We survey harbours, coasts and offshore sites, and crewed launches tie up too many people for too many days.
We need an uncrewed survey vessel of the 9 m class, watched and commanded from shore.

1. Six a year. Middle of the market on cost.
2. It travels by road: at most 2.55 m wide, 10 m long and 3.3 m from keel to top with everything folded.
3. A crane lifts it by four points, on slings with 4.75 t shackles. At most 5 t without fuel and payload.
4. Deck payload 1,200 kg, spread along two runners 1,320 mm apart between centres. Our cradles are lashed with M12 bolts every 500 mm.
5. It carries two multibeam sonar heads of 16 kg, each held by four M10 bolts on 180 x 160 mm. At work they are wholly below the keel, in transit inside the hull, and they return to the same position every time.
6. Twenty days at 3 knots without refuelling, and 12 knots in transit.
7. Laden draught at most 0.85 m with the sonars up.
8. It turns on the spot, and keeps steerage way if the main engine stops.
9. Laden, it stays afloat and upright with any one compartment flooded.
10. Cooled room for 12 units of 19 inch equipment, the boat's own included, in sun at 35 °C.
11. Two satellite antennas with 5/8-11 mounts, at least 1.6 m apart, give heading. Radar and camera are kept out of the spray.
12. It knocks against quays and ships, in salt, sun and frost. Any cleat may be pulled with 20 kN.
13. Propulsion can be stopped from the deck and from shore, without help from any computer on board.
14. Daily engine checks need no tools.
15. A light cover shields the drive gear at the stern. It bears 250 N in the middle of its edge.

## Design

I begin with weights. I allow 4.5 t dry; 2,000 litres of diesel add 1.7 t and the payload 1.2 t, so the boat works at about 7.4 t. In a lift, two of the four points may take everything: 4,500 x 9.81 / 2 = 22 kN each.

**A hull that can be knocked about**

Moulded glass fibre needs large moulds that six boats a year hardly repay. Aluminium plate of 5 mm weighs 13.5 kg/m² but keeps every dent. I choose 25 mm polypropylene block copolymer, UV-stabilised. It weighs 22.6 kg/m², yet it springs back, needs no paint and is more than twice as stiff in bending: 1,300 x 25³ / 12 = 1.7 million N mm² per mm of width, against 0.73 million. The price is creep and heat growth, which follow me through every joint.

Every hull surface bends one way only, so each plate can be unrolled, cut flat on a router and bent hot over a form. Frames and bulkheads come from the same sheet. Amidships the clear span between frames is 555 mm. Under 0.75 m of water the plate sees 0.0074 x 555² / 12 = 190 N mm per mm, or 1.8 MPa. Slamming multiplies that, most on the wider spans forward, and must be worked out and tested.

Along each side run 16 fender segments, vacuum-formed on one tool. At 192 a year that tool pays. On the curved shoulder, six a side have their feet routed hollow.

**Fast passage, slow survey, little water**

At 12 knots I take resistance as a tenth of the weight: 7.3 kN x 6.2 m/s = 45 kW. With 40% overall efficiency that needs 112 kW. A 169 kW diesel has margin.

The bottom at the stern is about 270 mm above the keel line. A 450 mm propeller with 50 mm of clearance would reach 230 mm below it, and the draught would be near 0.97 m. A waterjet stays inside. Through its 1.22:1 gearbox the engine gives 518 N m at 3,115 rpm, which puts 29 MPa of shear in the jet's 45 mm shaft; the drive shaft is rated at 800 N m. At standstill, 135 kW in a 24 m/s jet gives 2 x 135 / 24 = 11 kN of thrust.

At 27 degrees of steering the side force is about 5 kN, some 75 mm behind the pivot: 370 N m. A 32/20 cylinder at 120 bar pulls 5.9 kN, and its tiller still gives over 700 N m at the end of the swing. The reverse bucket needs 320 N m, and its cylinder gives about 480 at its weaker end, with the bucket raised. Both cylinders sit inboard, on one seal plate.

A jet is poor at 3 knots, so two 3 kW electric pods hang on the transom. Lowered 240 mm, each propeller clears the hull's bottom above it but stays above the keel line. Each lift pushes 1,500 N against a pod of under 20 kg. For turning, a 3.1 kW bow thruster delivers 9 N m through 1.7:1 gearing in a 225 mm pressure pipe. The pipe passes through both bottom plates and is welded in.

**Sonars through the bottom**

A fixed pod under the keel would add at least the heads' 170 mm to the draught, and a pole over the side would shake. I cut two wells, 560 mm wide, between the fuel tanks. In each, a 2,500 N self-locking actuator moves a carriage that weighs about 340 N. It travels 500 mm on three 30 mm stainless rods in acetal bushes. At 3 knots I take 100 N of drag, 650 mm below the bushes: 65 N m, or 25 MPa if one rod took it all. At the bottom, three discs are pressed onto the bushes, so the head always returns to the same plane. Bridge and carriage lift out through the deck hatch as one unit.

**Metal on a plate that creeps and grows**

Over 35 K, polypropylene outgrows aluminium by 4.4 mm per metre. Each extruded payload rail is therefore fast at its forward tie only. The last bolt, 5 m aft, would move 22 mm, and its slot allows 23 each way. Rails, engine beds, mast, jet and pods are bolted down on steel spacers, so their clamping load does not rest on plastic. The bow thruster, the sonar bridges and the stern cover do clamp plastic, and their bolts must be checked for creep. Sealant does not hold on polypropylene, so underwater joints have rubber gaskets or O-rings. Twenty bolts hold the jet down. The collar at the transom only seals, so those bolts take the thrust.

The lifting lugs bolt to the rails. Beside each, one or two M16 bolts run down through the deck into aluminium blocks on a bulkhead or post. Four 32 mm bushes spread the pull: 22,000 / (4 x 32 x 25) = 6.9 MPa. The lug stands 105 mm from its nearest tie, so the next rail bolt can see up to 7 kN. Its nut plate and the deck round it must be worked out for that before the proof lift.

Spread payload puts about 650 N from each rail on each deck beam. On a 290 mm arm that is 4 MPa in a beam 105 mm deep. A load concentrated over one frame is not allowed. Each cleat pulls through two 25 mm bushes in the cap and a doubler: 20,000 / (2 x 25 x 40) = 10 MPa, for short pulls only.

**Five rooms**

Peak, house, tank bay, engine room and jet room are separate. With engine and jet in one space, about 5.4 m³ could flood at the stern. A bulkhead round the jet's fixed thrust-bearing housing divides it, so no turning part needs sealing there. Three closed voids forward are filled with foam.

Engine air enters through mist eliminators in the inner bulwarks, passes over a weir and a sill, and falls through fire dampers. The exhaust leaves through a waterlock and a gooseneck.

**House, mast and power**

A 14-unit rack stands on rubber isolators aft of an air conditioner. Radar and camera sit under a smoked acrylic radome, vacuum-formed; its walls lean 13 to 34 degrees and leave the tool freely. A welded aluminium arch holds the antennas 1,810 mm apart, with their leads inside.

Covers, tanks and brackets are laser-cut aluminium, bent where needed. Engine, jet, pods, actuators and electronics are bought, except for one controller board.

Heavy cables stay short: the pod bank is in the engine room, and one fused link crosses the tank bay alone in its conduit. The deck button and the shore receiver lie in series. Either breaks the contactors' coil supply and the engine's run line by wire.

**Building and servicing**

Keel, frames and shell come first, then tanks. The jet goes in from inside; its bulkhead is lowered ahead of it, slid aft and welded. Impeller and bearing can be serviced in place, but the intake casting then stays in the boat. The engine is lowered and slid aft onto the shaft's pilot. Deck, bulwarks, house and roof follow, and the radome closes last.

**Against the brief**

- Road size: met. 2,500 wide over the fenders, 9,150 long over the stern cover, 3,000 high with the light folded.
- Lift: 4.5 t by estimate, within 5 t; to be weighed and proof-lifted. The slings must hang plumb from a spreader. Someone will still hook all four to one ring: at 30 degrees, 12.7 kN inward on an 89 mm arm would put 290 MPa in lugs of 12 mm, so they are 20 mm thick, which gives 290 x (12 / 20)² = 104 MPa. On one ring the need is still missed: bolts, rails, ties and deck must be worked out for the same pull and for the stronger one along the rails, as the lugs stand further apart that way.
- Payload: not shown yet, even when spread. The beams' 4 MPa must be set against polypropylene's creep strength in a hot deck before release, and sag over weeks is to be tested, both at 1.4 times the load if your cradles leave the engine hatch clear. Rail centres are 1,320 and lashings are M12 at 500.
- Sonars: heights met. Their tops are 90 below the keel when lowered, their undersides 240 above it when raised. Repeatability is to be tested.
- Twenty days: 2,000 / 480 h allows 4.2 litres an hour; to be tested. The engine runs very lightly loaded, which is hard on it: its maker must be asked whether it bears 480 hours of that.
- Twelve knots: to be tested.
- Draught: estimated at 740 laden; to be tested.
- Turning on the spot: to be tested. Dry, only about 60 of water covers the tunnel's bore; thrust must be worked out for that, and the tunnel set lower if it draws air.
- Engine stopped: to be tested, and for a limited time only. The pod bank holds 5.3 kWh, of which lead-acid gives perhaps 60% at this rate: about half an hour at 6 kW. How long must it last? More time needs a larger bank. Even with the engine running, the 3.4 kW alternator cannot sustain both pods at full power.
- Flooding: to be tested. With the engine room flooded I expect the stern deck only about 40 above the water, so flotation and heel must be worked out for each room before release.
- Equipment: 14 units, met; cooling to be tested.
- Antenna spacing: met, 1,810 against 1,600, on 5/8-11 studs. Shelter: met for the radar and the all-round camera. The thermal lookout camera cannot see through acrylic, so it is a sealed one, outside on the mast.
- Knocks, salt, sun and frost: to be tested. Cleats: not shown. The 10 MPa in the plastic is for a short, level pull; lasting and upward pulls and the doublers' welds must be worked out, and a pull test is due.
- Stopping: met by the wiring, to be proved on each boat.
- Daily checks: met while no payload stands over the hatch, through two gratings with wing screws and a dogged hatch. A payload spread along the full runners does stand there, and the need is then missed: can your cradles leave those 1.5 m clear, with 5.3 / 3.8 = 1.4 times the load on the other beams? One grating over those 1.5 m would weigh 27 kg, too much for a daily lift from the deck, so there are two of 13.4 kg.
- Stern cover: met for 250 N: 250 x 387 / (860 x 6² / 6) = 19 MPa at the plate's bend, against about 65 beside a weld. It is not a boarding step, but people will step on it all the same, so its foot reaches 200 below its bolts. There 1,000 N pulls on them with 1,000 x 476 / 207 = 2.3 kN; with only 45 below them, 250 N would do as much. Plate and transom must still be worked out and tested for that weight.
- Cost: not costed; to be priced before release.

In the model below, the lugs' bolts, the rails, ties and deck are meant for plumb slings only, and the deck isn't shown even for those. I won't release it for building until those are worked out for slings on one ring, and the stern cover and transom for a person's weight, and until the cradle question is settled: if your cradles can't leave that gap, the way in to the engine must change too.

design.py (build123d, millimetres) builds the pieces and their assembly, and ends with product, the parts list, where each made piece names the folder of its shop programs. Its other words: bodies: what moves as one, the first standing still; joins: how the copies of a body hold; joints: a tree, each at 0 in the pose drawn; stops: copies that meet at the end of a range; loops: pins that close a linkage; couples: gears, screws, belts and cables; cables: drawn only; order: each copy with the way it comes from, and how far; show: about six seconds of the product at work; carries: the load of its use; yearly: how many are made in a year; spec: the ratings, loads, sizes and flows of such a product; drives: what moves each axis; tools: tool points with their payload; balances: it walks, flies, swims or balances; unit: two parts of one bought reducer or screw. Part 1 of 6:

FILE: design.py
"""A 9 m uncrewed survey boat. x to port, y aft from the stem, z up from the keel."""

import math
from copy import deepcopy
from functools import cache
from typing import NamedTuple

from build123d import *


# ---------------------------------------------------------------- sizes
PLATE = 25  # shell, house, deck and frames
THIN = 15  # inner bulwarks and caps
ROOT = 0.02  # fit-up gap of a weld; where two square edges meet at a corner, the extruder fills the vee between them
# Butt seams are bevelled to a groove of 45 to 66 degrees, which is welded full and dressed flush; the welds are left out
ROOT_FACE, BEVEL_RUN_OUT, BEVEL_LAND = 3, 15, 1
BEVEL_PITCH, BOW_PITCH = 80, 40  # of a bevel's sections; they stand closer on a plate that turns in to the stem
KNUCKLE_BEVEL, WING_BEVEL, PAD_BEVEL = 22.5, 30, 30  # the first two on both plates
WING_HEEL = 0.41  # a share of the knuckle
# Where the chine's and the nose's seams close to less, they are tacked, opened to 60 degrees with a hand router, welded full and dressed flush
GROWTH = 127e-6 * 35  # of PP against aluminium, 35 K either way from the shop's temperature
PLAY = 0.3  # a side, in slots and round pipes
FAR = 12000  # beyond the boat

# Lines, to the inside of the plating. Each surface is a plane that rolls away fore and aft by (radius, degrees)
LAND = 30  # straight between two rolls
KNUCKLE = 1048  # top of the fender, where the sides begin to lean in
SHOULDER, SHOULDER_ANGLE = (640, 1500, KNUCKLE), 20
SIDE_FORE = [(8990, 6.8)]
SIDE_AFT = [(8030, 15.9), (22970, 4.7), (38580, 4.7)]
HOUSE_RAKE, HOUSE_SWEEP = 35, 1.75  # of the upper side's straight lines
UPPER_FORE = [(4320, 14.5)]
UPPER_AFT = [(5630, 18.7), (14280, 6.1), (28090, 5.3)]
MIDSHIP = 5300
DEADRISE = 14.5
FOREFOOT = 2800
# Forward, the bottom's rolls fan out. Each begins at a y on the keel, on a straight line with its own sweep
BOTTOM_FORE = [(FOREFOOT, 2.2, (2900, 10)), (1560, 1.86, (1700, 9)), (1000, 1.78, (750, 17)), (595, 1.65, (940, 28.4))]
BOTTOM_AFT = [(19800, 4.9)]
CHINE, STRAKE_ANGLE, STRAKE_SWEEP = (1173, MIDSHIP, 371), 64, 1.35  # the strake is one band from the transom to the stem, where it tapers out
STRAKE_FORE = [(12800, 6.2), (6000, 7.1), (5100, 5.9), (6500, 13.2)]
STRAKE_AFT = [(23700, 6.7)]
PAD_AT, PAD_SLOPE = (0, 7650, 203), 6.3  # flat keel pad that leads water to the jet
STEM_HEAD, FRONT_RAKE = (0, 108, KNUCKLE), 19
FRONT = [(1600, 27.5)]
# Under the roof, house front and sides are rolled round one ball, so that their crease fades into a round nose
NOSE_RADIUS, NOSE_Z = 260, 2020
NOSE_ROLLS = {"front": (1790, 46), "side": (1900, 30)}  # the height on the crease where each plate's roll begins, and its degrees
STERN, TRANSOM_RAKE = 8795, 15
ROOF, ROOF_END = 2175, 3130
EAVES = ROOF - 12  # the roof is let in between the house sides
DECK, DECK_HALF = 1170, 1010
UNDER_DECK = DECK - PLATE
BULWARK_HIGH, BULWARK_LOW = 1505, 1335
STEP_FROM, STEP_TO, STEP_RADIUS = 5340, 5740, 40
WING_TIP = (3968, BULWARK_HIGH)
WING_FOOT = [(3770, 1213), (3668, 1123), (3530, 1078), (3400, 1062)]
GUARD, GUARD_ROUND = 50, 12
STEM_FACE = [(70, KNUCKLE), (16, 1000), (0, 920), (18, 790), (63, 650), (170, 475), (324, 318), (520, 190), (719, 118), (915, 100)]
STEM_BACK = [(92, KNUCKLE), (88, 900), (88, 760), (130, 628), (215, 484), (350, 362), (540, 257), (732, 190), (915, 142)]
STEM_EYE, STEM_EYE_D = (48, 945), 20
KEEL_RUN = [(STEM_BACK[-1][0], 116), (1240, 80), (1700, 39), (2300, 8), (FOREFOOT, 0)]
KEEL_TOP, KEEL_END, AFT_KEEL_END = 170, 6280, 7560

# Framing, by the forward face of each plate
PEAK, COLLISION, COLLISION_KEEL = 300, 800, 330
ROOM_FRAMES = [1620, 2240, 2860]
# Above the bottom, where the bow closes in fastest, the two foremost frames are bevelled by so many degrees to lie on the plating
FRAME_BEVELS = {COLLISION: {"strake": 25.3, "side": 24.6}, ROOM_FRAMES[0]: {"strake": 19.8, "side": 19.3}}
HOUSE_WALL = 3500
TANK_FRAMES = [4100, 4680, 5260]
ENGINE_WALL = 5840
ENGINE_FRAMES = [6420, 7000, 8100]
JET_WALL = 7605  # watertight, round the jet's thrust bearing: the stern stays afloat with the room on either side of it holed
WEB = 100
SOLE, TANK_SOLE, FLAT = 640, 385, 440  # undersides of the floors in the three bays
TANK_FLOOR = TANK_SOLE + PLATE
WELL_HALF = 280
GIRDER_OUT = WELL_HALF + PLATE
TANK_WEB, ENGINE_WEB = 1065, 960  # inner edges of the side frames
BEAM_DEPTH, SIDE_BEAM_FROM = 105, 500
FLAT_FROM = 400
CONDUIT_AT, CONDUIT_D, CONDUIT_WALL = (500, UNDER_DECK - BEAM_DEPTH / 2), 75, 3
TRANSIT_D, TRANSIT_BORE, TRANSIT_SQUEEZE, LEAD_HOLE = 50, 34, 1, 40
WELL_TRANSIT = (150, 1020)
ROOF_TRANSIT, MAST_TRANSIT, SOLE_HOLE, DOOR = (0, 1830), 2920, (-130, 3395), (560, 480)
FUEL_TRANSIT = (870, 1085)
BILGE_TRANSIT = (-200, 1090)
HATCHES = {"Well cover": ([4690], 520, 1120), "Service cover": ([3810, 5560], 520, 360), "Engine cover": ([6720], 960, 1440), "Jet cover": ([8080], 800, 760)}  # y, opening
COVER, COVER_LAP, COVER_SCREWS, HATCH_CORNER = 8, 55, 40, 50
GASKET, GASKET_WIDE, GASKET_OUT, GROOVE, GROOVE_WIDE = 5, 20, 15, 3.5, 22  # the foam is squeezed 30% when the cover bears on the deck
COVER_HOLE, COVER_WASHER = 14, (25, 2)  # the screws have 4 a side to move, as the deck grows with heat
GRIP, GRIP_LAP, GRIP_IN = (140, 80, 35), 10, 90
INSERT = (8, 12.7)  # M6, heat-set
QUICK_HATCH, QUICK_HATCH_Y, QUICK_HATCH_CORNER = (800, 700), 6530, 60  # in the engine cover, for daily checks
WELL_VENT, WELL_VENTS, WELL_VENT_PITCH = (200, 10), 6, 30  # slots in the cover over each well, through which its air follows the sea
SCUPPER, SCUPPER_Y = (120, 20), 7000
POUR_D = 50

# Engine air. It comes in through a mist eliminator high in each bulwark, over a weir, aft inside the bulwark, over a sill and down through a fire damper.
# Water drains to the deck ahead of weir and sill. Two fans aft to port blow the air out through louvres
ELIMINATOR, ELIMINATOR_AT, VANE_PITCH = (700, 150, 70), (4800, BULWARK_HIGH - 120), 25
LOUVRE, LOUVRE_PITCH, LOUVRES_AT = (220, 22), (260, 36), (6665, DECK + 88)
WEIR_Y, DUCT_END_Y, DUCT_HIGH = 5300, 6400, BULWARK_LOW - THIN - DECK
SILL_Y, SILL_HIGH = 5900, 30
DRAINS_Y, DRAIN_Z, DRAIN_D = [WEIR_Y - 50, SILL_Y - 50], DECK + 16, 25
AIR_INLET, AIR_INLET_AT = (100, 400), (1085, 6140)
AIR_FANS, AIR_FAN_D = [(1083, y) for y in (6545, 6725)], 104
STANDPIPE_D, STANDPIPE_LONG = 110, 115
HOUSE_VENT_AT, HOUSE_VENT_D = (-560, 300), 100  # on the house back; a fan draws the batteries' gas out under the roof's cowl

# Joints under water. Sealant doesn't hold on PP, and PP creeps under a bolt: each has a rubber gasket, and its bolts are tightened on steel spacers
RUBBER, SQUEEZED = 5, 4
SPACER_D, SPACER_BORE, SPACER_HOLE, SPACER_FLOAT = 18, 11, 18.5, 26
FACED, SPOT_FACE = 24, 58  # plate comes 0.8 thick or thin, so what a spacer spans is routed to size from its other face
SPACER = FACED + SQUEEZED
STRETCH = 0.25  # on the radius: each O-ring grips the root of its groove

# Fender
FENDER_Z, FENDER_PITCH, FENDER_START, FENDERS = 978, 530, 30, 16
FENDER_WAIST, FENDER_BOSS, FENDER_PROUD, FENDER_WALL = 48, 68, 51, 6
FENDER_LONG, FENDER_END = FENDER_PITCH - 1, 6
FENDER_COLLAR, FENDER_FLARE, FENDER_SUNK, FENDER_RIDGE = 52, 125, 5, 5
FENDER_GROOVE = (6, 3)  # radius, depth
BOW_FENDERS, FENDER_FOOT = range(1, 7), 9600  # on the shoulder the segments' feet are hollowed to this radius
FENDER_HOLLOW = FENDER_FOOT - math.sqrt(FENDER_FOOT**2 - FENDER_LONG**2 / 4)

# Bow thruster
TUNNEL_Y, TUNNEL_Z, TUNNEL_D, TUNNEL_BORE = 1245, 320, 225, 184  # pressure pipe 225 x 20.5, SDR 11
TUNNEL_HALF, TUNNEL_MITRE, TUNNEL_BEVEL, TUNNEL_PLAY = 364, 22, 45, 0.1  # it passes right through both bottom plates, and its ends are the rims
KEEL_SEAT = 20  # the pipe lies so deep in the keel
THRUSTER_BOLTS, SADDLE, THRUSTER_RATIO, LEG_GASKET = 176, 22, 1.7, (2.5, 2)

# Radome and mast
RADOME_CORNER, RADOME_SPREAD, RADOME_BACK, RADOME_TOP = (152, 1178), 23.2, 2650, (1500, 2618)
RADOME_LEAN, RADOME_FRONT_LEAN, RADOME_BACK_LEAN, RADOME_SLOPE = 13, 34, 17, 4
RADOME_ROUND, RADOME_EDGE, RADOME_WALL = 110, 50, 5.5
RADOME_SCREW_UP, RADOME_PITCH, RADOME_GAP = 26, 96, 2
RADOME_TAPE = (9, 3)  # foam, squeezed by a third
COAMING_HIGH, COAMING_TOP = 45, 40
CORNER_POST, CORNER_POST_SCREW, CORNER_SCREWS = (45, 45), 16, {"front": 32, "back": 18}  # a round post takes each screw in a corner, so many degrees round it
MAST_Y, MAST_DEEP, MAST_TOP, MAST_WALL, MAST_FOOT = 2783, 220, 2830, 4, 12
MAST_FLANK = [(958, MAST_TOP - MAST_WALL), (958, 2795), (893, 2756), (645, 2733), (835, 2245), (835, ROOF)]
MAST_FLANK_RADII = [9, 9, 32, 9]
MAST_ARCH = [(672, ROOF), (672, 2305), (525, 2695)]
MAST_ARCH_RADII = [9, 55]
MAST_BOLTS, MAST_BOLTS_X = (60, 160), 735  # tightened on spacers; the starboard foot slides as the roof grows with heat
ANTENNA_X, STALK, STALK_D, STUD, STUD_D, STUD_PITCH = 905, 105, 22, 16, 15.875, 25.4 / 11  # 5/8-11 UNC antenna stud
ANTENNA_D, ANTENNA_HIGH = 190, 65
RADOME_FAN_Y, RADOME_RETURN, RADOME_RETURN_D = 1380, (520, 2510), 75  # a fan blows the cooled room's air up into the radome's nose, and it returns at the after corners
AERIAL_AT, AERIAL_HIGH = (430, 2400), 350  # under the radome
LOOKOUT_AT = (-715, 2370)  # on the starboard leg, where it sees ahead past the radome
LIGHT_AT, LIGHT_POLE, LIGHT_OUT = (250, 2760), 480, 32  # the all-round light folds down behind the mast's beam
SIDELIGHT, FLOOD_LIGHT, CLEAT, STEP_CLEAT = (3078, 2062), (3450, 1306), (1046, 8050), (1140, 5540)
COWL_BACK, COWL_WIDE, COWL_HIGH, COWL_SLOPE, COWL_T = 3120, 660, 75, 12.5, 8  # a wedge that is open aft
VENTS_X, VENTS_Y, VENT_UP = 200, 3025, 30  # three standpipes under it
CLEAT_HIGH, CLEAT_BOLTS, CLEAT_BAR = 34, 80, (36, 220, 12)
CLEAT_BUSH, DOUBLER = (25, 13), 300  # two bushes lead a cleat's pull into the cap, and into a doubler that is welded to both bulwarks
STERN_EYE_Z, STERN_EYE = 1162, (60, 30)

# Deck gear
RAIL_X, RAIL_WEB, RAIL_TOP, RAIL_FOOT, RAIL_LEDGE = 650, 20, 1281, 60, (30, 20)
RAIL_FROM, RAIL_TO, WEAR_STRIP = 3530, 8800, 10
STRIPS, STRIP_GAP = 4, 6  # each rail's strip is laid in lengths, with room to grow in the sun
STRIP_LONG = (RAIL_TO - RAIL_FROM + STRIP_GAP) / STRIPS - STRIP_GAP
STRIP_SCREWS, STRIP_PITCH, STRIP_HOLE = 6, 250, 5.8  # ISO 273 coarse for M5
# A rail is fast at its forward tie bolt only. Its bolts are tightened on spacers, and aft of that tie these run in slots as the deck grows with heat
RAIL_BOLTS_Y, RAIL_SLOT = [3900, 4400, 4980, 5560, 6140, 6880, 7400, 7900, 8560], 22
NUT_PLATE, NUT_PLATE_SCREWS = (50, 100, 10), 70  # screwed under the deck, so that each bolt is worked from above alone
WASHER_D, WASHER_T = 50, 5
LASHINGS_Y = [3775 + 500 * k for k in range(11)]  # M12 in the rails' feet, for the payload's eye bolts and clamps
LUGS_Y, LUG_EYE, LUG_BOLTS_Z, LUG_BOLTS, LUG_T = [3660, 6580], 1370, 1258, 86, 20
# Beside each lug a tie bolt leads the lift past the deck, into a block on the house wall or on a post
TIE_X, TIE_SLOT, TIE_BLOCK, TIE_BOLTS, POST = 690, 24, (240, 100, 60), 60, 150
TIE_SPACER, TIE_HOLE, TIE_WASHER = (22, 17), 22.5, (38, 6)
TIE_BUSH, TIE_PLATE = (32, 17), 10  # bushes spread each bolt's load in the PP
GRATING, GRATING_END, GRATING_LONG, GRATING_SHORT = 25, 8752, 1508, 650
GRATING_MESH, GRATING_BAR, GRATING_SEAM, GRATING_NOTCH = 40, 8, 14, (15, 130)
GRATING_HOLE = 10  # ISO 273 coarse for M8
GRATING_HALF = (GRATING_LONG - GRATING_SEAM) // 2  # over the engine, light enough for a daily lift
PLATFORM_END, PLATFORM_TOP, PLATFORM_T, PLATFORM_FOOT, PLATFORM_HALF = 9150, 1215, 6, 885, (430, 320)  # the foot reaches far below the bolts, as people will step on it

# Tanks
TANK_WIDE, TANK_HIGH, TANK_LONG, TANK_WALL, TANK_END, TANK_BEND = 755, 625, 2250, 6, 8, 10
TANK_BAFFLES, TANK_TABS, TANK_TAB = 5, 3, 80
TANK_X, TANK_Y = GIRDER_OUT + TANK_WIDE / 2, (HOUSE_WALL + PLATE + ENGINE_WALL) / 2
TANK_TOP = TANK_FLOOR + TANK_HIGH
FITTINGS_X = FUEL_TRANSIT[0]
FILLER_AT, VENT_AT, PICKUP_AT, SENDER_AT = (FITTINGS_X, 3810), (FITTINGS_X, 3715), (FITTINGS_X, 5690), (785, 5660)
TANK_PORT_D, DECK_PORT_D, VENT_TOP, PICKUP_UP = 60, 76, 1470, 8
TANK_HATCHES_Y, TANK_HATCH = [4490, 5545], (165, 150, 30)  # neck, bore, height
INSPECTION, INSPECTIONS_Y = (210, 380), [4490, 5590]  # in the deck: one over each hatch, the after one over pickup and sender too
# A tank is wedged by rubber pads, each squeezed by a sixth: under the beams, against the frames, and against chocks on both bulkheads
TANK_PAD, END_PAD, CHOCK, CHOCKS_APART = (560, PLATE, 6), (60, 500, 16), (80, 600), 640

# Shaft line and jet
SHAFT_Z, ENGINE_FLANGE, JET_FLANGE = 510, 7230, 7590
FLANGE_D, FLANGE_T, FLANGE_PCD, FLANGE_PILOT = 130, 14, 100, (60, 2.5)  # pilots H7/h6
BED, BED_WALL, BED_FROM, BED_TO = 100, 16, 6100, 7540
BED_TOP, BED_BOLTS_Z = FLAT + BED_WALL, FLAT - 45
BED_BOLTS_Y, BED_FAST, BED_SLOT = [6160, 6330, 6600, 6860, 7130, 7440], 6860, 10  # slots let the girder grow with heat
MOUNT_X, MOUNTS_Y, MOUNT_HIGH, MOUNT_HOLES, MOUNT_SLOT = 300, [6330, 7110], 75, 140, 10
ENGINE_FOOT = 14
GUARD_Y, GUARD_LONG, GUARD_TOP = 7395, 270, 620
INTAKE_Y, INTAKE, INTAKE_BASE, INTAKE_FLANGE = 350, (270, 600), (364, 720), 25  # along the keel pad
INTAKE_CORNER, INTAKE_FRAME, FRAME_T = 40, (350, 700), 10
INTAKE_BOLTS = [(x, y) for x in (-157, 157) for y in range(-285, 286, 95)] + [(x, y) for x in (-95, 0, 95) for y in (-325, 325)]
JET_SEAT = FACED + SQUEEZED  # over the keel pad
RAMP, LIP, LIP_TIP, LIP_NOSE = 30, 35, 200, 8  # the duct's roof and floor run on through block and pad, down to the hull's outer face
JET_BORE, JET_D, JET_FACE, IMPELLER_Y = 292, 360, 8660, 8590
JET_PCD, BARREL_D, BEARING_D = 332, 330, 140
JET_COLLAR, JET_COLLAR_Y, JET_HOLE = 380, 8600, 396
JET_RING, JET_GROOVE, SEAL_BORE, SEAL_LEAD = (370, 7), 9.5, 380.5, 2  # the O-ring is squeezed 28%
NOZZLE_Y, NOZZLE_SWING, TILLER = 8840, 27, (155, SHAFT_Z + 200)  # the cylinder's stroke ends at 28 degrees
BUCKET_Y, BUCKET_Z, BUCKET_SWING, BUCKET_HALF, CRANK, CRANK_X = 8796, SHAFT_Z - 70, 75, 195, 115, -262
BUCKET_LIP, BUCKET_LEAN = 335, 12  # the cups throw the jet forward and twice their lean down, under the transom
LINK, LINK_T, LINK_WIDE, LINK_HOLE = 85, 6, 32, 10.5
EYE_D, EYE_T, EYE_BORE, SLEEVE = 36, 16, 18, (15.85, 19)  # the eyes float 1 each way on the sleeves
EYE_BUSH, EYE_FLANGE = 16, (24, 1)
PUSH_ROD, GLAND, GLAND_HOLE, GLAND_RING, GLAND_GROOVE = 20, 34, 48, (58, 3.5), (4.8, 2.7)
REVERSE_Z, CYLINDER_BOLTS, CYLINDER_ROOM = BUCKET_Z + 103, 96, (144, 84)
# The seal plate centres itself on the jet's collar and carries both cylinders. Its outline and bolts, from the collar's middle
SEAL_T, SEAL_PLATE = 20, [(250, -220), (370, -150), (370, 335)]
SEAL_BOLTS = [(0, 305)] + [(side * x, y) for x, y in ((150, -185), (245, -130), (340, -40), (340, 130), (340, 305), (190, 305)) for side in (1, -1)]
SEAL_ANODES, ANODE_THREAD = [(side * 270, -70) for side in (1, -1)], 16  # blind, so that they can't weep
POD_X, POD_Z, POD_BRACKET_Z, PROPELLER_Y, PROPELLER_D = 560, 415, 780, 8820, 240
POD_BASE, POD_BOLTS, POD_BRACKET, POD_LEAD = (160, 400), (116, 350), 10, 30
POD_STROKE = 240  # down the transom, until the whole propeller is below the hull
EXHAUST, EXHAUST_D = (760, 860), 100
MIXER, WATERLOCK, GOOSENECK_Y = (740, 6830, 1000), (795, 7290), 8310  # the hose falls 330 from the mixer to the waterlock
WATERLOCK_OUT, SEA_HOSE, SEA_HOSE_D = 300, (365, 665), 38
OUTLETS, OUTLET_Z, OUTLET_D = [(6766, 1), (6766, -1), (3300, -1), (1450, -1), (7800, -1)], 880, 26  # y and side

# Through the jet wall, by x and z: a transit for each run of cables, and grommets, each with its hole and what it grips
JET_LEADS = {"plus": (602, 900), "minus": (-602, 900), "feed": (-500, 1000), "coils": (-400, 1000), "pack": (-800, 960), "reverse": (-850, 660), "steering": (-750, 660), "bilge": (382, 505)}
GROMMETS = {"Jet grommet": ((0, SHAFT_Z), 160, BEARING_D), "Exhaust grommet": ((EXHAUST[0], FLAT + PLATE + WATERLOCK_OUT), 120, EXHAUST_D), "Hose grommet": (SEA_HOSE, 60, SEA_HOSE_D)}
BREATHER_Z, BREATHER_D = 1120, 10  # on the centreline, over the water of a holed room
JET_LIMBER = (7700, 280)  # y and z, in the girders

# Elevators
WELLS_Y = [(a + PLATE + b) / 2 for a, b in zip(TANK_FRAMES, TANK_FRAMES[1:])]
STROKE, SPARE_STROKE, TOP_PIN, LOW_PIN, EYE = 500, 10, 1092, 455, 24
CARRIAGE_TOP, CARRIAGE_T, BRIDGE_TOP, BRIDGE_T, CHEEK = 420, 10, 528, 12, 8
BRIDGE, BRIDGE_BOLTS_X, BRIDGE_BOLTS_Y = (510, 460), 236, (-190, 0, 190)  # it passes the hatch
LEDGE, NUT_BAR, NUT_BAR_SCREWS = (70, 40), (36, 430, 12), 190
PORTAL = (150, 60, 70)  # clear half width, leg, top bar
SONAR_LEAD = (-110, 0)
ROD_D, ROD_TOP, STOP_T = 30, 1100, 8
RODS = [(0, -170), (-140, 170), (140, 170)]  # lowered, the actuator presses their three discs on the bushes
BUSH_D, BUSH_LONG, BUSH_FLANGE = 50, 130, (90, 10)
BUSH_TOP = ROD_TOP - STROKE
BUSH_PCD, BUSH_WASHER = 70, (18, 1.6)
SONAR_BOLTS = (180, 160)
ANODE_AT, ANODE = (100, -155), (70, 20)
SENSOR_X, SENSOR_Y, SENSOR_D, SENSOR_STEM = 150, 3810, 100, 33.2  # G 1
POCKET_D, POCKET_BORE, POCKET_HIGH = 140, 112, 40
THROUGH_HULL, INLET_FLANGE = 47.8, 76  # G 1 1/2

# Rack and controller
RACK_Y, RACK_DEEP, RACK_T, RACK_PLATE, ISOLATOR = 2560, 480, 6, 6, 45
U, RACK_UNITS, RACK_PANEL, RACK_HOLES, RACK_OPEN = 44.45, 14, 482.6, 465, 450  # 19 inch rack, IEC 60297
RACK_BASE = SOLE + PLATE + ISOLATOR + RACK_PLATE
RACK_WIDE = 530
RACK_FEET = (400, 380)
RACKED = {"Distribution panel": (0, 3), "Vehicle computer": (4, 4), "Survey computer": (9, 3), "Network switch": (13, 1)}  # lowest unit, units
BOARD, BOARD_T, BOARD_UP = (160, 100), 2, 14
BOARD_HOLES = [(-75, -45), (-75, 45), (0, -3), (0, 35), (75, -45), (75, 45)]
GLANDS, GLAND_PITCH = 11, 24
CASE, CASE_WALL, CASE_SCREWS = (220, 160, 60), 4, (204, 144)
SHELF_Y, SHELF, SHELF_T, BRIM = 2240, (520, 500, 170), 6, 40
PANEL_AT, PANEL = (-690, 760), (540, 500)

FOOT = 4  # flange of a bought unit, and light aluminium sheet
PILOT, CLEARANCE = 5, 7  # for its 6.3 tapping screws


# ---------------------------------------------------------------- planes and helpers
BASE = (Align.CENTER, Align.CENTER, Align.MIN)
HANG = (Align.CENTER, Align.CENTER, Align.MAX)
SIDES = (1, -1)
X, Y, Z = Vector(1, 0, 0), Vector(0, 1, 0), Vector(0, 0, 1)


def tan(degrees):
    return math.tan(math.radians(degrees))


def unit(degrees):
    return math.cos(math.radians(degrees)), math.sin(math.radians(degrees))


def across(y):
    """A station: sketch in (x, z), extrude forward."""
    return Plane.XZ.offset(-y)


def along(x):
    """A buttock: sketch in (y, z), extrude to port."""
    return Plane.YZ.offset(x)


def level(z):
    return Plane.XY.offset(z)


def facing(at, normal, x_dir=(1, 0, 0)):
    return Plane(at, x_dir=x_dir, z_dir=normal).location


def looks_forward(x, y, z):
    return facing((x, y, z), (0, -1, 0))


def looks_aft(x, y, z):
    return facing((x, y, z), (0, 1, 0), (-1, 0, 0))


def looks_out(x, y, z, side):
    return facing((x, y, z), (side, 0, 0), (0, side, 0))


def looks_down(x, y, z):
    return facing((x, y, z), (0, 0, -1))


def turned(y, side=-1):
    """Takes a piece that is the same fore and aft of y to the given side."""
    return Pos(0, y, 0) * Rot(Z=90 - 90 * side) * Pos(0, -y, 0)


def grid(wide, high=0):
    return [(x, y) for x in sorted({-wide / 2, wide / 2}) for y in sorted({-high / 2, high / 2})]


def row(count, pitch):
    return [(k - (count - 1) / 2) * pitch for k in range(count)]


def slot_run(distance):
    """How far a slot lets its bolt run, at a distance from where PP and aluminium are fast to each other."""
    return 2 * math.ceil(GROWTH * distance)


def ring(diameter, count, start=0):
    return [tuple(diameter / 2 * v for v in unit(start + 360 * k / count)) for k in range(count)]


def block(x0, x1, y0, y1, z0, z1):
    return Solid.make_box(x1 - x0, y1 - y0, z1 - z0, Plane((x0, y0, z0)))


def rod(start, end, diameter):
    run = Vector(end) - Vector(start)
    return Solid.make_cylinder(diameter / 2, run.length, Plane(start, z_dir=run))


def drill(places, diameter, depth):
    """Holes into the piece that is being built, down from each place."""
    with Locations(*places):
        Cylinder(diameter / 2, depth, align=HANG, mode=Mode.SUBTRACT)


def outline(points, radii=None):
    """A closed sketch through the points, with a radius (or 0) at each."""
    with BuildSketch() as shape:
        with BuildLine():
            Polyline(*points, close=True)
        make_face()
        for point, radius in zip(points, radii or ()):
            if radius:
                fillet(shape.vertices().sort_by_distance(point)[0], radius)
    return shape.sketch


def folded(points, thickness, inside=None, seen=None):
    """Section of a sheet that lies left of the points, bent with one inside radius, or with the radii seen from the right."""
    points = [Vector(p) for p in points]
    runs = [(b - a).normalized() for a, b in zip(points, points[1:])]
    lefts = [Vector(-r.Y, r.X) for r in runs]
    mitres = [lefts[0], *((a + b) / (1 + a.dot(b)) for a, b in zip(lefts, lefts[1:])), lefts[-1]]
    turns = [math.copysign(1, a.cross(b).Z) for a, b in zip(runs, runs[1:])]
    near = seen or [inside + thickness * (turn > 0) for turn in turns]
    far = [radius - thickness * turn for radius, turn in zip(near, turns)]
    return outline(points + [p + m * thickness for p, m in zip(points, mitres)][::-1], [0, *near, 0, 0, *far[::-1], 0])


def hat(wide, high, brim, thickness):
    half = wide / 2
    return folded([(-half - brim, 0), (-half, 0), (-half, high - thickness), (half, high - thickness), (half, 0), (half + brim, 0)], thickness, 1.5 * thickness)


def with_mirror(points):
    return [*points, *[(-x, y) for x, y in points[::-1] if x]]


def other_side(part):
    return part.mirror(Plane.YZ)


# ---------------------------------------------------------------- the hull's lines
def transom_y(z):
    return STERN - (BULWARK_LOW - z) * tan(TRANSOM_RAKE)


TRANSOM = Plane((0, transom_y(0), 0), x_dir=(-1, 0, 0), z_dir=(0, 1, -tan(TRANSOM_RAKE)))
PAD = Plane(PAD_AT, x_dir=(1, 0, 0), z_dir=(0, -tan(PAD_SLOPE), 1))
BACK = Plane((0, HOUSE_WALL, BULWARK_HIGH), x_dir=(-1, 0, 0), z_dir=(0, ROOF - PLATE - BULWARK_HIGH, HOUSE_WALL - ROOF_END))
HEADING = Vector(*unit(90 - SHOULDER_ANGLE))
UPRIGHT = Vector(0, 0, 1)
RAKED = Vector(0, tan(HOUSE_RAKE), 1)
ATHWART = Vector(1, 0, tan(DEADRISE))
BILGE = Vector(1, 0, tan(STRAKE_ANGLE))


class Roll(NamedTuple):
    """A plane that rolls away: its outward normal, a start, the way of its straight lines, its (radius, degrees), and the way that it goes."""

    out: Vector
    start: Vector
    ruling: Vector
    turns: list
    way: Vector


def roll_section(roll):
    """x the way that it goes, y out."""
    run = roll.out.cross(roll.ruling).normalized()
    run *= math.copysign(1, run.dot(roll.way))
    return Plane(roll.start, x_dir=run, z_dir=run.cross(roll.out))


def roll_end(roll):
    """The plane that a roll of one turn ends on."""
    section, (radius, angle) = roll_section(roll), roll.turns[0]
    cos, sin = unit(angle)
    return Plane(section.from_local_coords((LAND + radius * sin, radius * (cos - 1))), z_dir=section.x_dir * sin + section.y_dir * cos)


def rolled(roll):
    """All that lies inside a roll."""
    with BuildPart() as room:
        with BuildSketch(roll_section(roll)):
            with BuildLine():
                edge = Line((-FAR, 0), (LAND, 0))
                for k, (radius, angle) in enumerate(roll.turns, 1):
                    edge = JernArc(edge @ 1, edge % 1, radius, -angle)
                    edge = Line(edge @ 1, edge @ 1 + (edge % 1) * (LAND if k < len(roll.turns) else FAR))
                Polyline(edge @ 1, ((edge @ 1).X, -2 * FAR), (-FAR, -2 * FAR), (-FAR, 0))
            make_face()
        extrude(amount=FAR, both=True)
    return room.part


def bottom_rolls():
    """The forward ones, each on the plane that the one before ends on, and then the after one."""
    aft = Roll(Vector(tan(DEADRISE), 0, -1), (0, MIDSHIP, PLATE), ATHWART, BOTTOM_AFT, Y)
    plane, rolls = Plane(aft.start, z_dir=aft.out), []
    for y, sweep, turn in BOTTOM_FORE:
        start, further = (Axis((x, y + x * sweep, 0), Z).intersect(plane) for x in (0, 1))
        rolls.append(Roll(plane.z_dir, start, (further - start).normalized(), [turn], -Y))
        plane = roll_end(rolls[-1])
    return [*rolls, aft]


def roll_pair(start, fore_ruling, fore, aft_ruling, aft, out):
    return [Roll(out, start, fore_ruling, fore, -Y), Roll(out, start, aft_ruling, aft, Y)]


# Each surface's rolls, the after one last
SURFACES = {
    "side": roll_pair(SHOULDER, UPRIGHT, SIDE_FORE, UPRIGHT, SIDE_AFT, HEADING.cross(UPRIGHT)),
    "upper": roll_pair(SHOULDER, RAKED - HEADING * HOUSE_SWEEP, UPPER_FORE, RAKED, UPPER_AFT, HEADING.cross(RAKED)),
    "strake": roll_pair(CHINE, BILGE + Y * STRAKE_SWEEP, STRAKE_FORE, BILGE, STRAKE_AFT, Vector(tan(STRAKE_ANGLE), 0, -1)),
    "bottom": bottom_rolls(),
}
FRONT_ROLL = Roll(Vector(0, -1, tan(FRONT_RAKE)), STEM_HEAD, X, FRONT, Y)
NOSE_FLATS = {"front": roll_end(FRONT_ROLL), "side": Plane(SHOULDER, z_dir=HEADING.cross(RAKED))}


def on_crease(z, inside=0):
    """Where the flats of house front and side would meet at a height, or the point so far inside both."""
    front, side = (flat.offset(-inside) for flat in NOSE_FLATS.values())
    return front.intersect(side).intersect(level(z))


def nose_roll(plate, way):
    out, (z, angle) = NOSE_FLATS[plate].z_dir, NOSE_ROLLS[plate]
    touch = on_crease(NOSE_Z, NOSE_RADIUS) + out * NOSE_RADIUS
    roll = Roll(out, touch, (touch - on_crease(z)).normalized(), [(NOSE_RADIUS, angle)], way)
    return roll._replace(start=touch - roll_section(roll).x_dir * LAND)


NOSE = {"front": [FRONT_ROLL, nose_roll("front", X)], "upper": [nose_roll("side", -Y)]}


def trimmed(room, rolls):
    for roll in rolls:
        room = (room & rolled(roll)).solid()
    return room


def within(surface, z0, z1):
    *fore, aft = SURFACES[surface]
    joint = aft.start[1]
    room = trimmed(block(0, 1300, 0, joint, z0, z1), fore) + trimmed(block(0, 1300, joint, FAR, z0, z1), [aft])
    return room.solid().split(TRANSOM, Keep.BOTTOM)


# The port half of the room inside the plating, below and above the knuckle
LOWER = ((within("side", 0, KNUCKLE) & within("strake", 0, KNUCKLE)).solid() & within("bottom", 0, KNUCKLE)).solid().split(PAD)
UPPER = trimmed(within("upper", KNUCKLE, EAVES), NOSE["front"] + NOSE["upper"])


def on_rolls(face, rolls):
    return min(abs(face.normal_at().dot(roll.ruling)) for roll in rolls) < 1e-6


def skin(room, surface):
    """The faces of a room that lie on one surface."""
    return Shell([f for f in room.faces() if f.normal_at().X > 0.05 and on_rolls(f, SURFACES[surface] + NOSE.get(surface, []))])


# The way each plate stands off the lines, in root gaps
GAPS = {"side": (1, 0, 0), "upper": (1, 0, 0.7), "strake": (1.2, 0, -0.6), "bottom": (0.6, 0, -1), "front": (0, -0.5, 1.2)}


def plating(faces, surface, thickness=PLATE):
    """Plate laid on the lines, with square edges."""
    return Solid.thicken(deepcopy(Shell(faces.faces())).moved(Pos(Vector(GAPS[surface]) * ROOT)), thickness)


class Bevel(NamedTuple):
    """A flank of a weld groove. It rises at its angle from the toe, a curve on the plane, and the plate lies to the toe's left."""

    plane: Plane
    toe: Edge
    angle: float
    rise: float


def bevel(seam, up, into, angle, out, down, spare, side=1):
    """The toe lies so far out from and down from the points of the seam. into is the way to the plate, and spare how far the seam strays upward."""
    up, into, *seam = (Vector(side * v.X, v.Y, v.Z) for v in (up, into, *seam))
    out, down = out + BEVEL_LAND / 2, down + BEVEL_LAND / 2 * tan(angle)  # it starts clear of the plate
    plane = Plane(sum(seam, Vector()) / len(seam) - up * down, z_dir=up)
    way = 1 if (seam[-1] - seam[0]).cross(into).dot(up) > 0 else -1
    line = Edge.make_spline([(p.X, p.Y) for p in map(plane.to_local_coords, seam[::way])])
    toe = [line @ t + (line % t).cross(UPRIGHT) * out for t in shares(0, 1)]
    return Bevel(plane, Edge.make_spline([toe[0] - (line % 0) * BEVEL_RUN_OUT, *toe, toe[-1] + (line % 1) * BEVEL_RUN_OUT]), angle, down + spare)


def shares(start, end, steps=40):
    return [start + (end - start) * k / steps for k in range(steps + 1)]


def edge_bevel(line, start, end, way, angle, spare, side):
    """On the outside of a plate's upper (way 1) or lower edge, over a share of its line, from forward."""
    seam = [line @ (t if (line @ 0).Y < (line @ 1).Y else 1 - t) for t in shares(start, end)]
    run = (seam[-1] - seam[0]).normalized()
    return bevel(seam, (UPRIGHT - run * run.Z).normalized() * way, Vector(-1, 0, 0), angle, PLATE, (PLATE - ROOT_FACE) * tan(angle), spare, side)


def bevelled(blank, bevels, pitch=BEVEL_PITCH):
    with BuildPart() as plate:
        add(blank)
        for plane, toe, angle, rise in bevels:
            with BuildSketch(*(plane.location * facing(toe @ t, toe % t, UPRIGHT.cross(toe % t)) for t in shares(0, 1, max(40, round(toe.length / pitch))))):
                Polygon((-BEVEL_LAND, 0), (0, 0), (rise / tan(angle), rise), (-BEVEL_LAND, rise), align=None)
            loft(mode=Mode.SUBTRACT)
    return plate.part


def faired(edge):
    return Edge.make_spline([edge @ (k / 24) for k in range(25)]) if edge.geom_type == GeomType.ELLIPSE else edge


def cut_at(plane, *rooms):
    """The section of the rooms on a plane, as a sketch on that plane."""
    faces = [f for room in rooms for f in (room & Face.make_rect(2 * FAR, 2 * FAR, plane)).faces()]
    faces = [Face(Wire([faired(e) for e in plane.to_local_coords(f).edges()])) for f in faces]
    return Sketch() + [f if f.normal_at().Z > 0 else -f for f in faces]


def both_sides(half):
    with BuildSketch() as whole:
        add(half)
        mirror(about=Plane.YZ)
    return whole.sketch


def station(y):
    """The port half of the section for a frame from y aft, on the face where the hull is the smaller, or at the crest of its bevels."""
    if y in FRAME_BEVELS:
        return (cut_at(across(y + PLATE - ROOT_FACE), LOWER) & cut_at(across(y), within("bottom", 0, KNUCKLE))) + cut_at(across(y), UPPER)
    return cut_at(across(y if y < MIDSHIP else y + PLATE), LOWER, UPPER)


def pierce(room, start, way):
    """Where a line from inside leaves the room, and the normal there."""
    return max(room.find_intersection_points(Axis(start, way)), key=lambda hit: hit[0].dot(Vector(way)))


def half_breadth(y, z):
    return pierce(LOWER if z < KNUCKLE else UPPER, (1, y, z), (1, 0, 0))[0].X


def on_side(y, z, side=1, out=PLATE):
    """A place on the outside of the side plating: x level, z out."""
    point, normal = pierce(LOWER if z < KNUCKLE else UPPER, (1, y, z), (1, 0, 0))
    point += normal * out + Vector(GAPS["side" if z < KNUCKLE else "upper"]) * ROOT
    normal = Vector(side * normal.X, normal.Y, normal.Z)
    return facing((side * point.X, point.Y, point.Z), normal, UPRIGHT.cross(normal))


def on_bottom(x, y):
    """A place on the inside of the bottom plating."""
    point, normal = pierce(LOWER, (abs(x), y, KNUCKLE), (0, 0, -1))
    point += Vector(GAPS["bottom"]) * ROOT
    side = math.copysign(1, x)
    normal = -Vector(side * normal.X, normal.Y, normal.Z)
    return facing((side * point.X, point.Y, point.Z), normal, Vector(0, 1, 0).cross(normal))


def on_transom(x, z):
    return facing((x, transom_y(z), z), TRANSOM.z_dir, TRANSOM.x_dir)


def in_transom(x, z):
    """A place on the transom's inner face."""
    return on_transom(x, z) * Pos(0, 0, -PLATE) * Rot(Y=180)


def on_back(x, up):
    return BACK.location * Pos(-x, up, PLATE)


KNUCKLE_LINE = Wire([e for e in skin(LOWER, "side").edges() if e.bounding_box().min.Z > KNUCKLE - 1])
UPPER_FOOT = Wire([e for e in skin(UPPER, "upper").edges() if e.bounding_box().max.Z < KNUCKLE + 1])


def fender_place(k, side):
    """Middle of a fender segment's foot: x along the hull, z out."""
    at = (FENDER_START + (k + 0.5) * FENDER_PITCH) / KNUCKLE_LINE.length
    return on_side((KNUCKLE_LINE @ (at if (KNUCKLE_LINE @ 0).Y < MIDSHIP else 1 - at)).Y, FENDER_Z, side, PLATE + ROOT / 2)


def wall(x, y, heading, lean):
    """A wall of the radome, from its foot on the roof: x level, y up the wall, z out."""
    out = Vector(*unit(heading))
    return Plane((x, y, ROOF), x_dir=UPRIGHT.cross(out), z_dir=out + UPRIGHT * tan(lean))


RADOME_SIDE = (RADOME_BACK - RADOME_CORNER[1]) / unit(RADOME_SPREAD)[0]
RADOME_MIDDLE = Vector(RADOME_CORNER) + Vector(*unit(90 - RADOME_SPREAD)) * (RADOME_SIDE / 2 - 40)
# Its walls, each with its lean and its number of screws
RADOME_WALLS = {
    "port": (wall(RADOME_MIDDLE.X, RADOME_MIDDLE.Y, -RADOME_SPREAD, RADOME_LEAN), RADOME_LEAN, 14),
    "starboard": (wall(-RADOME_MIDDLE.X, RADOME_MIDDLE.Y, 180 + RADOME_SPREAD, RADOME_LEAN), RADOME_LEAN, 14),
    "front": (wall(0, RADOME_CORNER[1], -90, RADOME_FRONT_LEAN), RADOME_FRONT_LEAN, 2),
    "back": (wall(0, RADOME_BACK, 90, RADOME_BACK_LEAN), RADOME_BACK_LEAN, 12),
}


def radome_corner(name):
    """The axis of a port corner's round, from the roof: z up the corner, x the way that the dome leans away from."""
    a, b = (RADOME_WALLS[which][0].offset(-RADOME_ROUND) for which in ("port", name))
    up = a.z_dir.cross(b.z_dir).normalized()
    up *= math.copysign(1, up.Z)
    slide = Axis(a.origin - a.y_dir * ((a.origin.Z - ROOF) / a.y_dir.Z), a.x_dir).intersect(b)
    return Plane(slide, x_dir=UPRIGHT - up * up.Z, z_dir=up)


def corner_post(name, turn, side):
    """The foot of the post that stands so many degrees round a corner."""
    corner = radome_corner(name)
    axis = Axis(corner.from_local_coords(Vector(*unit(turn)) * (RADOME_ROUND - RADOME_WALL - CORNER_POST[0] / 2 - ROOT)), corner.z_dir)
    foot, x_dir, z_dir = (Vector(side * v.X, v.Y, v.Z) for v in (axis.intersect(level(ROOF)), corner.x_dir, corner.z_dir))
    return facing(foot, z_dir, x_dir)


def post_screw(turn):
    """A screw's head, seen from its post's foot."""
    return Rot(Z=turn) * looks_out(CORNER_POST[0] / 2 + RADOME_WALL + ROOT, 0, CORNER_POST_SCREW, 1)


CORNER_TURNS = {"front": [CORNER_SCREWS["front"]], "back": row(2, 2 * CORNER_SCREWS["back"])}
CORNER_POSTS = {name: [(corner_post(name, turn, side), side * turn) for side in SIDES for turn in turns] for name, turns in CORNER_TURNS.items()}


# ---------------------------------------------------------------- where things sit, and what holds them
SHAFT = Axis((0, 0, SHAFT_Z), (0, 1, 0))
SOLE_TOP, FLAT_TOP, ENGINE_ROOM, JET_ROOM = SOLE + PLATE, FLAT + PLATE, ENGINE_WALL + PLATE, JET_WALL + PLATE
INTAKE_AT = PAD.location * Pos(0, INTAKE_Y, -ROOT)
ENGINE_FEET = BED_TOP + MOUNT_HIGH
MOUNTS = [Pos(side * MOUNT_X, y, BED_TOP) for side in SIDES for y in MOUNTS_Y]
COLLAR_AT = TRANSOM.location * Pos(0, TRANSOM.to_local_coords(Vector(0, JET_COLLAR_Y, SHAFT_Z)).Y)
SEAL_AT = COLLAR_AT * Pos(0, 0, SQUEEZED)
JET_RING_AT = SEAL_AT * Pos(0, 0, (SEAL_T + SEAL_LEAD) / 2)
POD_SEATS = [on_transom(side * POD_X, POD_BRACKET_Z) for side in SIDES]
POD_AT = on_transom(0, POD_BRACKET_Z) * Pos(0, 0, SQUEEZED)
PODS = [Pos(side * POD_X, 0, 0) for side in SIDES]
TUNNEL_AT = Pos(0, TUNNEL_Y, TUNNEL_Z)
WELLS = [Pos(0, y, 0) for y in WELLS_Y]
SENSOR_SEATS = [Pos(on_bottom(side * SENSOR_X, SENSOR_Y).position) * Rot(Z=90 - 90 * side) for side in SIDES]  # plumb
SENSOR_CAPS = [at * Pos(0, 0, POCKET_HIGH) for at in SENSOR_SEATS]
LEDGE_TOP = BRIDGE_TOP - BRIDGE_T
LIGHT_PIVOT = looks_aft(LIGHT_AT[0], MAST_Y + MAST_DEEP, LIGHT_AT[1])
CASE_AT = looks_forward(200, HOUSE_WALL, 1320)
MAST_MIDDLE = MAST_Y + MAST_DEEP / 2
RACK_FRONT = RACK_Y + RACK_DEEP / 2
GRATINGS = [(GRATING_END - GRATING_LONG / 2 - k * (GRATING_LONG + GRATING_SEAM), GRATING_LONG) for k in range(3)]
GRATINGS += [(GRATING_END - 3 * (GRATING_LONG + GRATING_SEAM) - GRATING_SHORT / 2, GRATING_SHORT)]
ENGINE_GRATINGS = [(GRATINGS[1][0] + y, GRATING_HALF) for y in row(2, GRATING_HALF + GRATING_SEAM)]  # these two fill the second place
GRATING_WIDE, GRATING_Z = 2 * RAIL_X - 4, DECK + RAIL_LEDGE[1]
GRATING_CLIP = 8
STRIP_PLACES = [Pos(side * (RAIL_X + RAIL_WEB / 2), (RAIL_FROM + RAIL_TO) / 2 + y, RAIL_TOP) for side in SIDES for y in row(STRIPS, STRIP_LONG + STRIP_GAP)]
STRIP_HOLES = [(0, y) for y in row(STRIP_SCREWS, STRIP_PITCH)]
STEP_SLOPE = math.degrees(math.atan2(BULWARK_LOW - BULWARK_HIGH, STEP_TO - STEP_FROM))

CLEATS = [place for side in SIDES for place in (
    Pos(side * CLEAT[0], CLEAT[1], BULWARK_LOW), Pos(side * STEP_CLEAT[0], STEP_CLEAT[1], BULWARK_HIGH + (STEP_CLEAT[1] - STEP_FROM) * tan(STEP_SLOPE)) * Rot(X=STEP_SLOPE))]
FILLERS, TANK_VENTS, PICKUPS, SENDERS = ([Pos(side * x, y, TANK_TOP) for side in SIDES] for x, y in (FILLER_AT, VENT_AT, PICKUP_AT, SENDER_AT))
TANK_HATCHES = [Pos(side * FITTINGS_X, y, TANK_TOP) for side in SIDES for y in TANK_HATCHES_Y]
DECK_PORTS = [at * Pos(0, 0, DECK - TANK_TOP) for at in FILLERS + TANK_VENTS]
RAIL_BOLTS = [Pos(side * (RAIL_X + RAIL_WEB + RAIL_FOOT / 2), y, GRATING_Z) for side in SIDES for y in RAIL_BOLTS_Y]
TIE_Z = UNDER_DECK - TIE_BLOCK[1] / 2
TIE_FACES = [[looks_aft(side * TIE_X, y + PLATE, TIE_Z) for side in SIDES] for y in (HOUSE_WALL, ENGINE_FRAMES[0])]
TIE_BLOCKS = [*TIE_FACES[0], *TIE_FACES[1], *(face * Pos(0, 0, -PLATE - TIE_BLOCK[2]) for face in TIE_FACES[1])]
TIES = [Pos(at.position.X, at.position.Y + TIE_BLOCK[2] / 2, GRATING_Z) for at in TIE_BLOCKS]
TIE_HOLES = [(x, 0) for x in row(4, TIE_BOLTS)]
WELL_TRANSITS = [looks_forward(side * WELL_TRANSIT[0], y, WELL_TRANSIT[1]) for y in (HOUSE_WALL, *TANK_FRAMES[:2]) for side in SIDES]
ENGINE_TRANSITS = [looks_aft(x, ENGINE_ROOM, z) for x, z in (*with_mirror([FUEL_TRANSIT]), BILGE_TRANSIT)]
JET_TRANSITS = [looks_forward(x, JET_WALL, z) for x, z in JET_LEADS.values()]
GROMMETS_AT = {name: looks_forward(x, JET_WALL, z) for name, ((x, z), _, _) in GROMMETS.items()}
DRAINS = [looks_out(side * DECK_HALF, y, DRAIN_Z, -side) for side in SIDES for y in DRAINS_Y]
ROOF_TRANSITS = [looks_down(x, y, ROOF - PLATE) for x, y in (ROOF_TRANSIT, *with_mirror([(MAST_BOLTS_X, MAST_TRANSIT)]))]


def on_seal_plate(x, z):
    """Where a level line through x, z meets the seal plate's inner face."""
    return Pos(x, transom_y(z) + SQUEEZED / unit(TRANSOM_RAKE)[0], z)


# Steering and reverse: a push rod, a pair of links and a crank each
STEERING_AT, REVERSE_AT = on_seal_plate(*TILLER), on_seal_plate(CRANK_X, REVERSE_Z)
CYLINDERS = [STEERING_AT, REVERSE_AT]
BUCKET_AT = Pos(0, BUCKET_Y, BUCKET_Z) * Rot(X=BUCKET_SWING)
CRANK_ANGLE = 90 - BUCKET_SWING / 2
TILLER_PIN = Pos(TILLER[0], NOZZLE_Y, TILLER[1])
CRANK_PIN = Vector(CRANK_X, BUCKET_Y, BUCKET_Z) + Vector(0, *unit(CRANK_ANGLE + BUCKET_SWING)) * CRANK
STEERING_END = TILLER_PIN * Pos(0, -LINK, 0)
REVERSE_END = Pos(CRANK_X, CRANK_PIN.Y - math.sqrt(LINK**2 - (REVERSE_Z - CRANK_PIN.Z) ** 2), REVERSE_Z) * Rot(Y=-90)
ON_BUSH = Pos(0, 0, EYE_FLANGE[1] / 2)
REVERSE_LINK = facing(REVERSE_END.position, (-1, 0, 0), CRANK_PIN - REVERSE_END.position) * ON_BUSH
STEERING_LINK = STEERING_END * Rot(Z=90) * ON_BUSH
LINKS, LINK_EYES, LINK_GRIP = [STEERING_LINK, REVERSE_LINK], [(0, 0), (LINK, 0)], SLEEVE[1] + 2 * LINK_T
CYLINDER_FLANGE = Rot(X=-90 - TRANSOM_RAKE)
CYLINDER_FACES = [at * CYLINDER_FLANGE for at in CYLINDERS]


def cover_holes(name):
    _, wide, long = HATCHES[name]
    wide, long = wide + 2 * COVER_SCREWS, long + 2 * COVER_SCREWS
    count = math.ceil(long / 320) + 1
    return [(x, y) for x in row(2, wide) for y in row(count, long / (count - 1))] + grid(wide / 3, long)


def grips(name):
    """One at each end of a long cover, one in the middle of a short one."""
    long = HATCHES[name][2]
    return grid(0, long - 2 * GRIP_IN if long > 5 * GRIP_IN else 0)


class Seat(NamedTuple):
    """Something that is screwed down: its holes, its places (z out of what carries it), and how thick its foot."""

    holes: list
    places: list
    foot: float = FOOT
    panel: float = 0
    washer: float = 0


SEATS = {
    "Battery": Seat(grid(200, 546), [Pos(side * x, y, z) for x, y, z in ((440, 3190, SOLE_TOP), (740, 3190, SOLE_TOP), (480, 2560, SOLE_TOP), (522, 7290, FLAT_TOP)) for side in SIDES]),
    "Motion sensor": Seat(grid(130, 130), [Pos(130, 3380, SOLE_TOP)]),
    "Climate unit": Seat(grid(510, 240), [Pos(0, 1930, SOLE_TOP)]),
    "Isolator": Seat(grid(90), [Pos(x, RACK_Y + y, SOLE_TOP) for x, y in grid(*RACK_FEET)]),
    "Contactor box": Seat(grid(430, 240), [looks_forward(-250, HOUSE_WALL, 1320)]),
    "Pod box": Seat(grid(350, 130), [in_transom(0, 955)]),
    "Shutdown box": Seat(grid(250, 120), [looks_aft(380, ENGINE_ROOM, 680)]),
    "Inverter": Seat(grid(360, 190), [looks_forward(-780, HOUSE_WALL, 1340)]),
    "Controller case": Seat(grid(CASE[0] + 26, 110), [CASE_AT]),
    "Bilge pump": Seat(grid(120), [looks_forward(-130, HOUSE_WALL, 170), looks_forward(-130, ENGINE_WALL, 180), looks_aft(130, ENGINE_ROOM, 180),
                                   looks_forward(-110, ROOM_FRAMES[0], 280), looks_aft(-200, JET_ROOM, 345)]),
    "Service panel": Seat(grid(PANEL[0] - 40, PANEL[1] - 40), [looks_aft(PANEL_AT[0], ENGINE_ROOM, PANEL_AT[1])]),
    "Fuel filter": Seat(grid(136), [looks_aft(x, ENGINE_ROOM + FOOT, 780) for x in (-720, -550)], panel=FOOT),
    "Fuel valve": Seat(grid(90), [looks_aft(-880, ENGINE_ROOM + FOOT, 850)], panel=FOOT),
    "Fuse block": Seat(grid(250), [looks_aft(-130, ENGINE_ROOM, 680)]),
    "Extinguisher": Seat(grid(200, 240), [looks_aft(700, ENGINE_ROOM, 730)]),
    "Start battery": Seat(grid(160, 420), [Pos(-680, 6720, FLAT_TOP)]),
    "Power pack": Seat(grid(170, 330), [Pos(-800, 7290, FLAT_TOP)]),
    "Strainer": Seat(grid(130, 130), [Pos(490, 6560, FLAT_TOP)]),
    "Waterlock": Seat(grid(240, 240), [Pos(*WATERLOCK, FLAT_TOP)]),
    "Gooseneck": Seat(grid(130, 220), [looks_down(EXHAUST[0], GOOSENECK_Y, UNDER_DECK)]),
    "Seacock": Seat(grid(76, 76), [on_bottom(480, 7850)]),
    "Exhaust outlet": Seat(ring(160, 4, 45), [on_transom(*EXHAUST)]),
    "Float switch": Seat(grid(76), [looks_aft(-120, ENGINE_ROOM, 290), looks_forward(120, ENGINE_WALL, 290), looks_aft(200, JET_ROOM, 400)]),
    "Inspection plate": Seat([(x, y) for x in row(2, INSPECTION[0] + 32) for y in row(3, INSPECTION[1] / 2)], [Pos(side * FITTINGS_X, y, DECK) for side in SIDES for y in INSPECTIONS_Y]),
    "Nut plate": Seat(grid(0, NUT_PLATE_SCREWS), [at * looks_down(0, 0, UNDER_DECK - GRATING_Z) for at in RAIL_BOLTS], NUT_PLATE[2]),
    "Cleat bar": Seat(grid(0, CLEAT_BAR[1] - 40), [at * looks_down(0, 0, -THIN - PLATE) for at in CLEATS], CLEAT_BAR[2]),
    "Mist eliminator": Seat([(x, y) for x in row(3, ELIMINATOR[0] / 2) for y in row(2, ELIMINATOR[1] + 32)], [looks_out(side * DECK_HALF, *ELIMINATOR_AT, -side) for side in SIDES]),
    "House fan": Seat(grid(0, 150), [looks_down(0, y, ROOF - PLATE) for y in (VENTS_Y, RADOME_FAN_Y)]),
    "House vent": Seat(grid(190, 160), [on_back(*HOUSE_VENT_AT)]),
    "Stop receiver": Seat(grid(190, 100), [looks_forward(700, HOUSE_WALL, 1380)]),
    "Stop aerial": Seat(grid(120), [Pos(170, 1650, ROOF)]),
    "Air fan": Seat(grid(0, 150), [looks_down(x, y, UNDER_DECK) for x, y in AIR_FANS]),
    "Damper": Seat(grid(AIR_INLET[0], AIR_INLET[1] + 40), [looks_down(x, y, UNDER_DECK) for x, y in with_mirror([AIR_INLET_AT])]),
    "Port light": Seat(grid(84), [on_side(*SIDELIGHT)]),
    "Starboard light": Seat(grid(84), [on_side(*SIDELIGHT, -1)]),
    "Flood light": Seat(grid(184), [on_side(*FLOOD_LIGHT, side) for side in SIDES]),
    "Door": Seat(grid(620, 400) + grid(400, 540), [on_back(0, 375)]),
    "Stop button": Seat(grid(40, 54)[::3], [on_back(560, 300)], 2.5),
    "Light base": Seat(grid(100, 60), [LIGHT_PIVOT]),
    "Lookout camera": Seat(grid(50, 130), [looks_forward(LOOKOUT_AT[0], MAST_Y, LOOKOUT_AT[1])]),
    "Radar shelf": Seat(grid(SHELF[0] + 2 * BRIM, SHELF[1] - 120), [Pos(0, SHELF_Y, ROOF)], SHELF_T),
    "Radar": Seat(grid(400, 400), [Pos(0, SHELF_Y, ROOF + SHELF[2])]),
    "Camera": Seat(grid(130), [Pos(0, 1560, ROOF)]),
    "Transponder": Seat(grid(0, 190), [Pos(150, 1830, ROOF)]),
    "Modem": Seat(grid(0, 190), [Pos(-150, 1830, ROOF)]),
    "VHF aerial": Seat(grid(80), [Pos(*AERIAL_AT, ROOF)]),
    "Radio aerial": Seat(grid(80), [Pos(-AERIAL_AT[0], AERIAL_AT[1], ROOF)]),
    "Nut bar": Seat(grid(0, NUT_BAR_SCREWS), [looks_down(side * BRIDGE_BOLTS_X, y, LEDGE_TOP - LEDGE[1]) for y in WELLS_Y for side in SIDES], NUT_BAR[2]),
    "Guide bush": Seat(ring(BUSH_PCD, 4, 45), [well * Pos(*at, BRIDGE_TOP) for well in WELLS for at in RODS], BUSH_FLANGE[1], washer=BUSH_WASHER[1]),
    **{name: Seat(cover_holes(name), [Pos(0, y, DECK) for y in HATCHES[name][0]], COVER, washer=COVER_WASHER[1]) for name in HATCHES},
}
# Tapping screws, but for what goes into metal or an insert: each screw with the hole that it needs and its length
SEAT_SCREWS = {"Tapping screw": (PILOT, 19), "Long tapping screw": (PILOT, 25), "Small tapping screw": (3.3, 16), "Cover screw": (INSERT[0], 20)}
OTHER_SCREWS = {"Stop button": "Small tapping screw", "Radar": "Rack screw", "Guide bush": "Cover screw", **dict.fromkeys(HATCHES, "Cover screw")}


def screw_of(name):
    return OTHER_SCREWS.get(name, "Tapping screw" if SEATS[name].foot + SEATS[name].panel <= FOOT else "Long tapping screw")


def pilots(*names):
    """Pilot holes, in the piece that is being built, for what is screwed to it."""
    for name in names:
        seat, (diameter, length) = SEATS[name], SEAT_SCREWS[screw_of(name)]
        drill(spread(seat.places, seat.holes), diameter, length - seat.foot + 2)


def screw_holes(name, diameter=CLEARANCE, at=Pos()):
    """The holes in the foot of a seated piece that is being built."""
    seat = SEATS[name]
    drill(spread([at], seat.holes, seat.foot), diameter, seat.foot)


class Fixing(NamedTuple):
    """Screws of one kind: the places under their heads, and, if they take nuts, which and how far below."""

    screw: str
    heads: list
    nut: str = ""
    grip: float = 0


def spread(places, holes, z=0):
    return [place * Pos(*hole, z) for place in places for hole in holes]


def racked_z(name):
    low, units = RACKED[name]
    return RACK_BASE + 10 + (low + units / 2) * U


def ear_holes(name):
    return grid(RACK_HOLES, RACKED[name][1] * U - 12.7)


def clip_holes(long):
    """An engine grating has one pair, at its middle, clear of its notches."""
    return grid(2 * (RAIL_X - 17), 0 if long == GRATING_HALF else long - 80)


def clips(*panels):
    return [Pos(x, y + dy, GRATING_Z + GRATING_CLIP) for y, long in panels for x, dy in clip_holes(long)]


BED_FACE = WELL_HALF - BED_WALL
FIXINGS = {
    **{name: Fixing(screw_of(name), spread(seat.places, seat.holes, seat.foot + seat.washer)) for name, seat in SEATS.items()},
    "Intake": Fixing("Intake bolt", spread([INTAKE_AT * Pos(0, 0, -PLATE) * Rot(Y=180)], INTAKE_BOLTS)),
    "Seal plate": Fixing("Rail bolt", spread([SEAL_AT], SEAL_BOLTS, SEAL_T), "Nut", SEAL_T + SPACER + WASHER_T),
    "Cylinder": Fixing("Cylinder bolt", spread(CYLINDER_FACES, grid(0, CYLINDER_BOLTS), SEAL_T)),
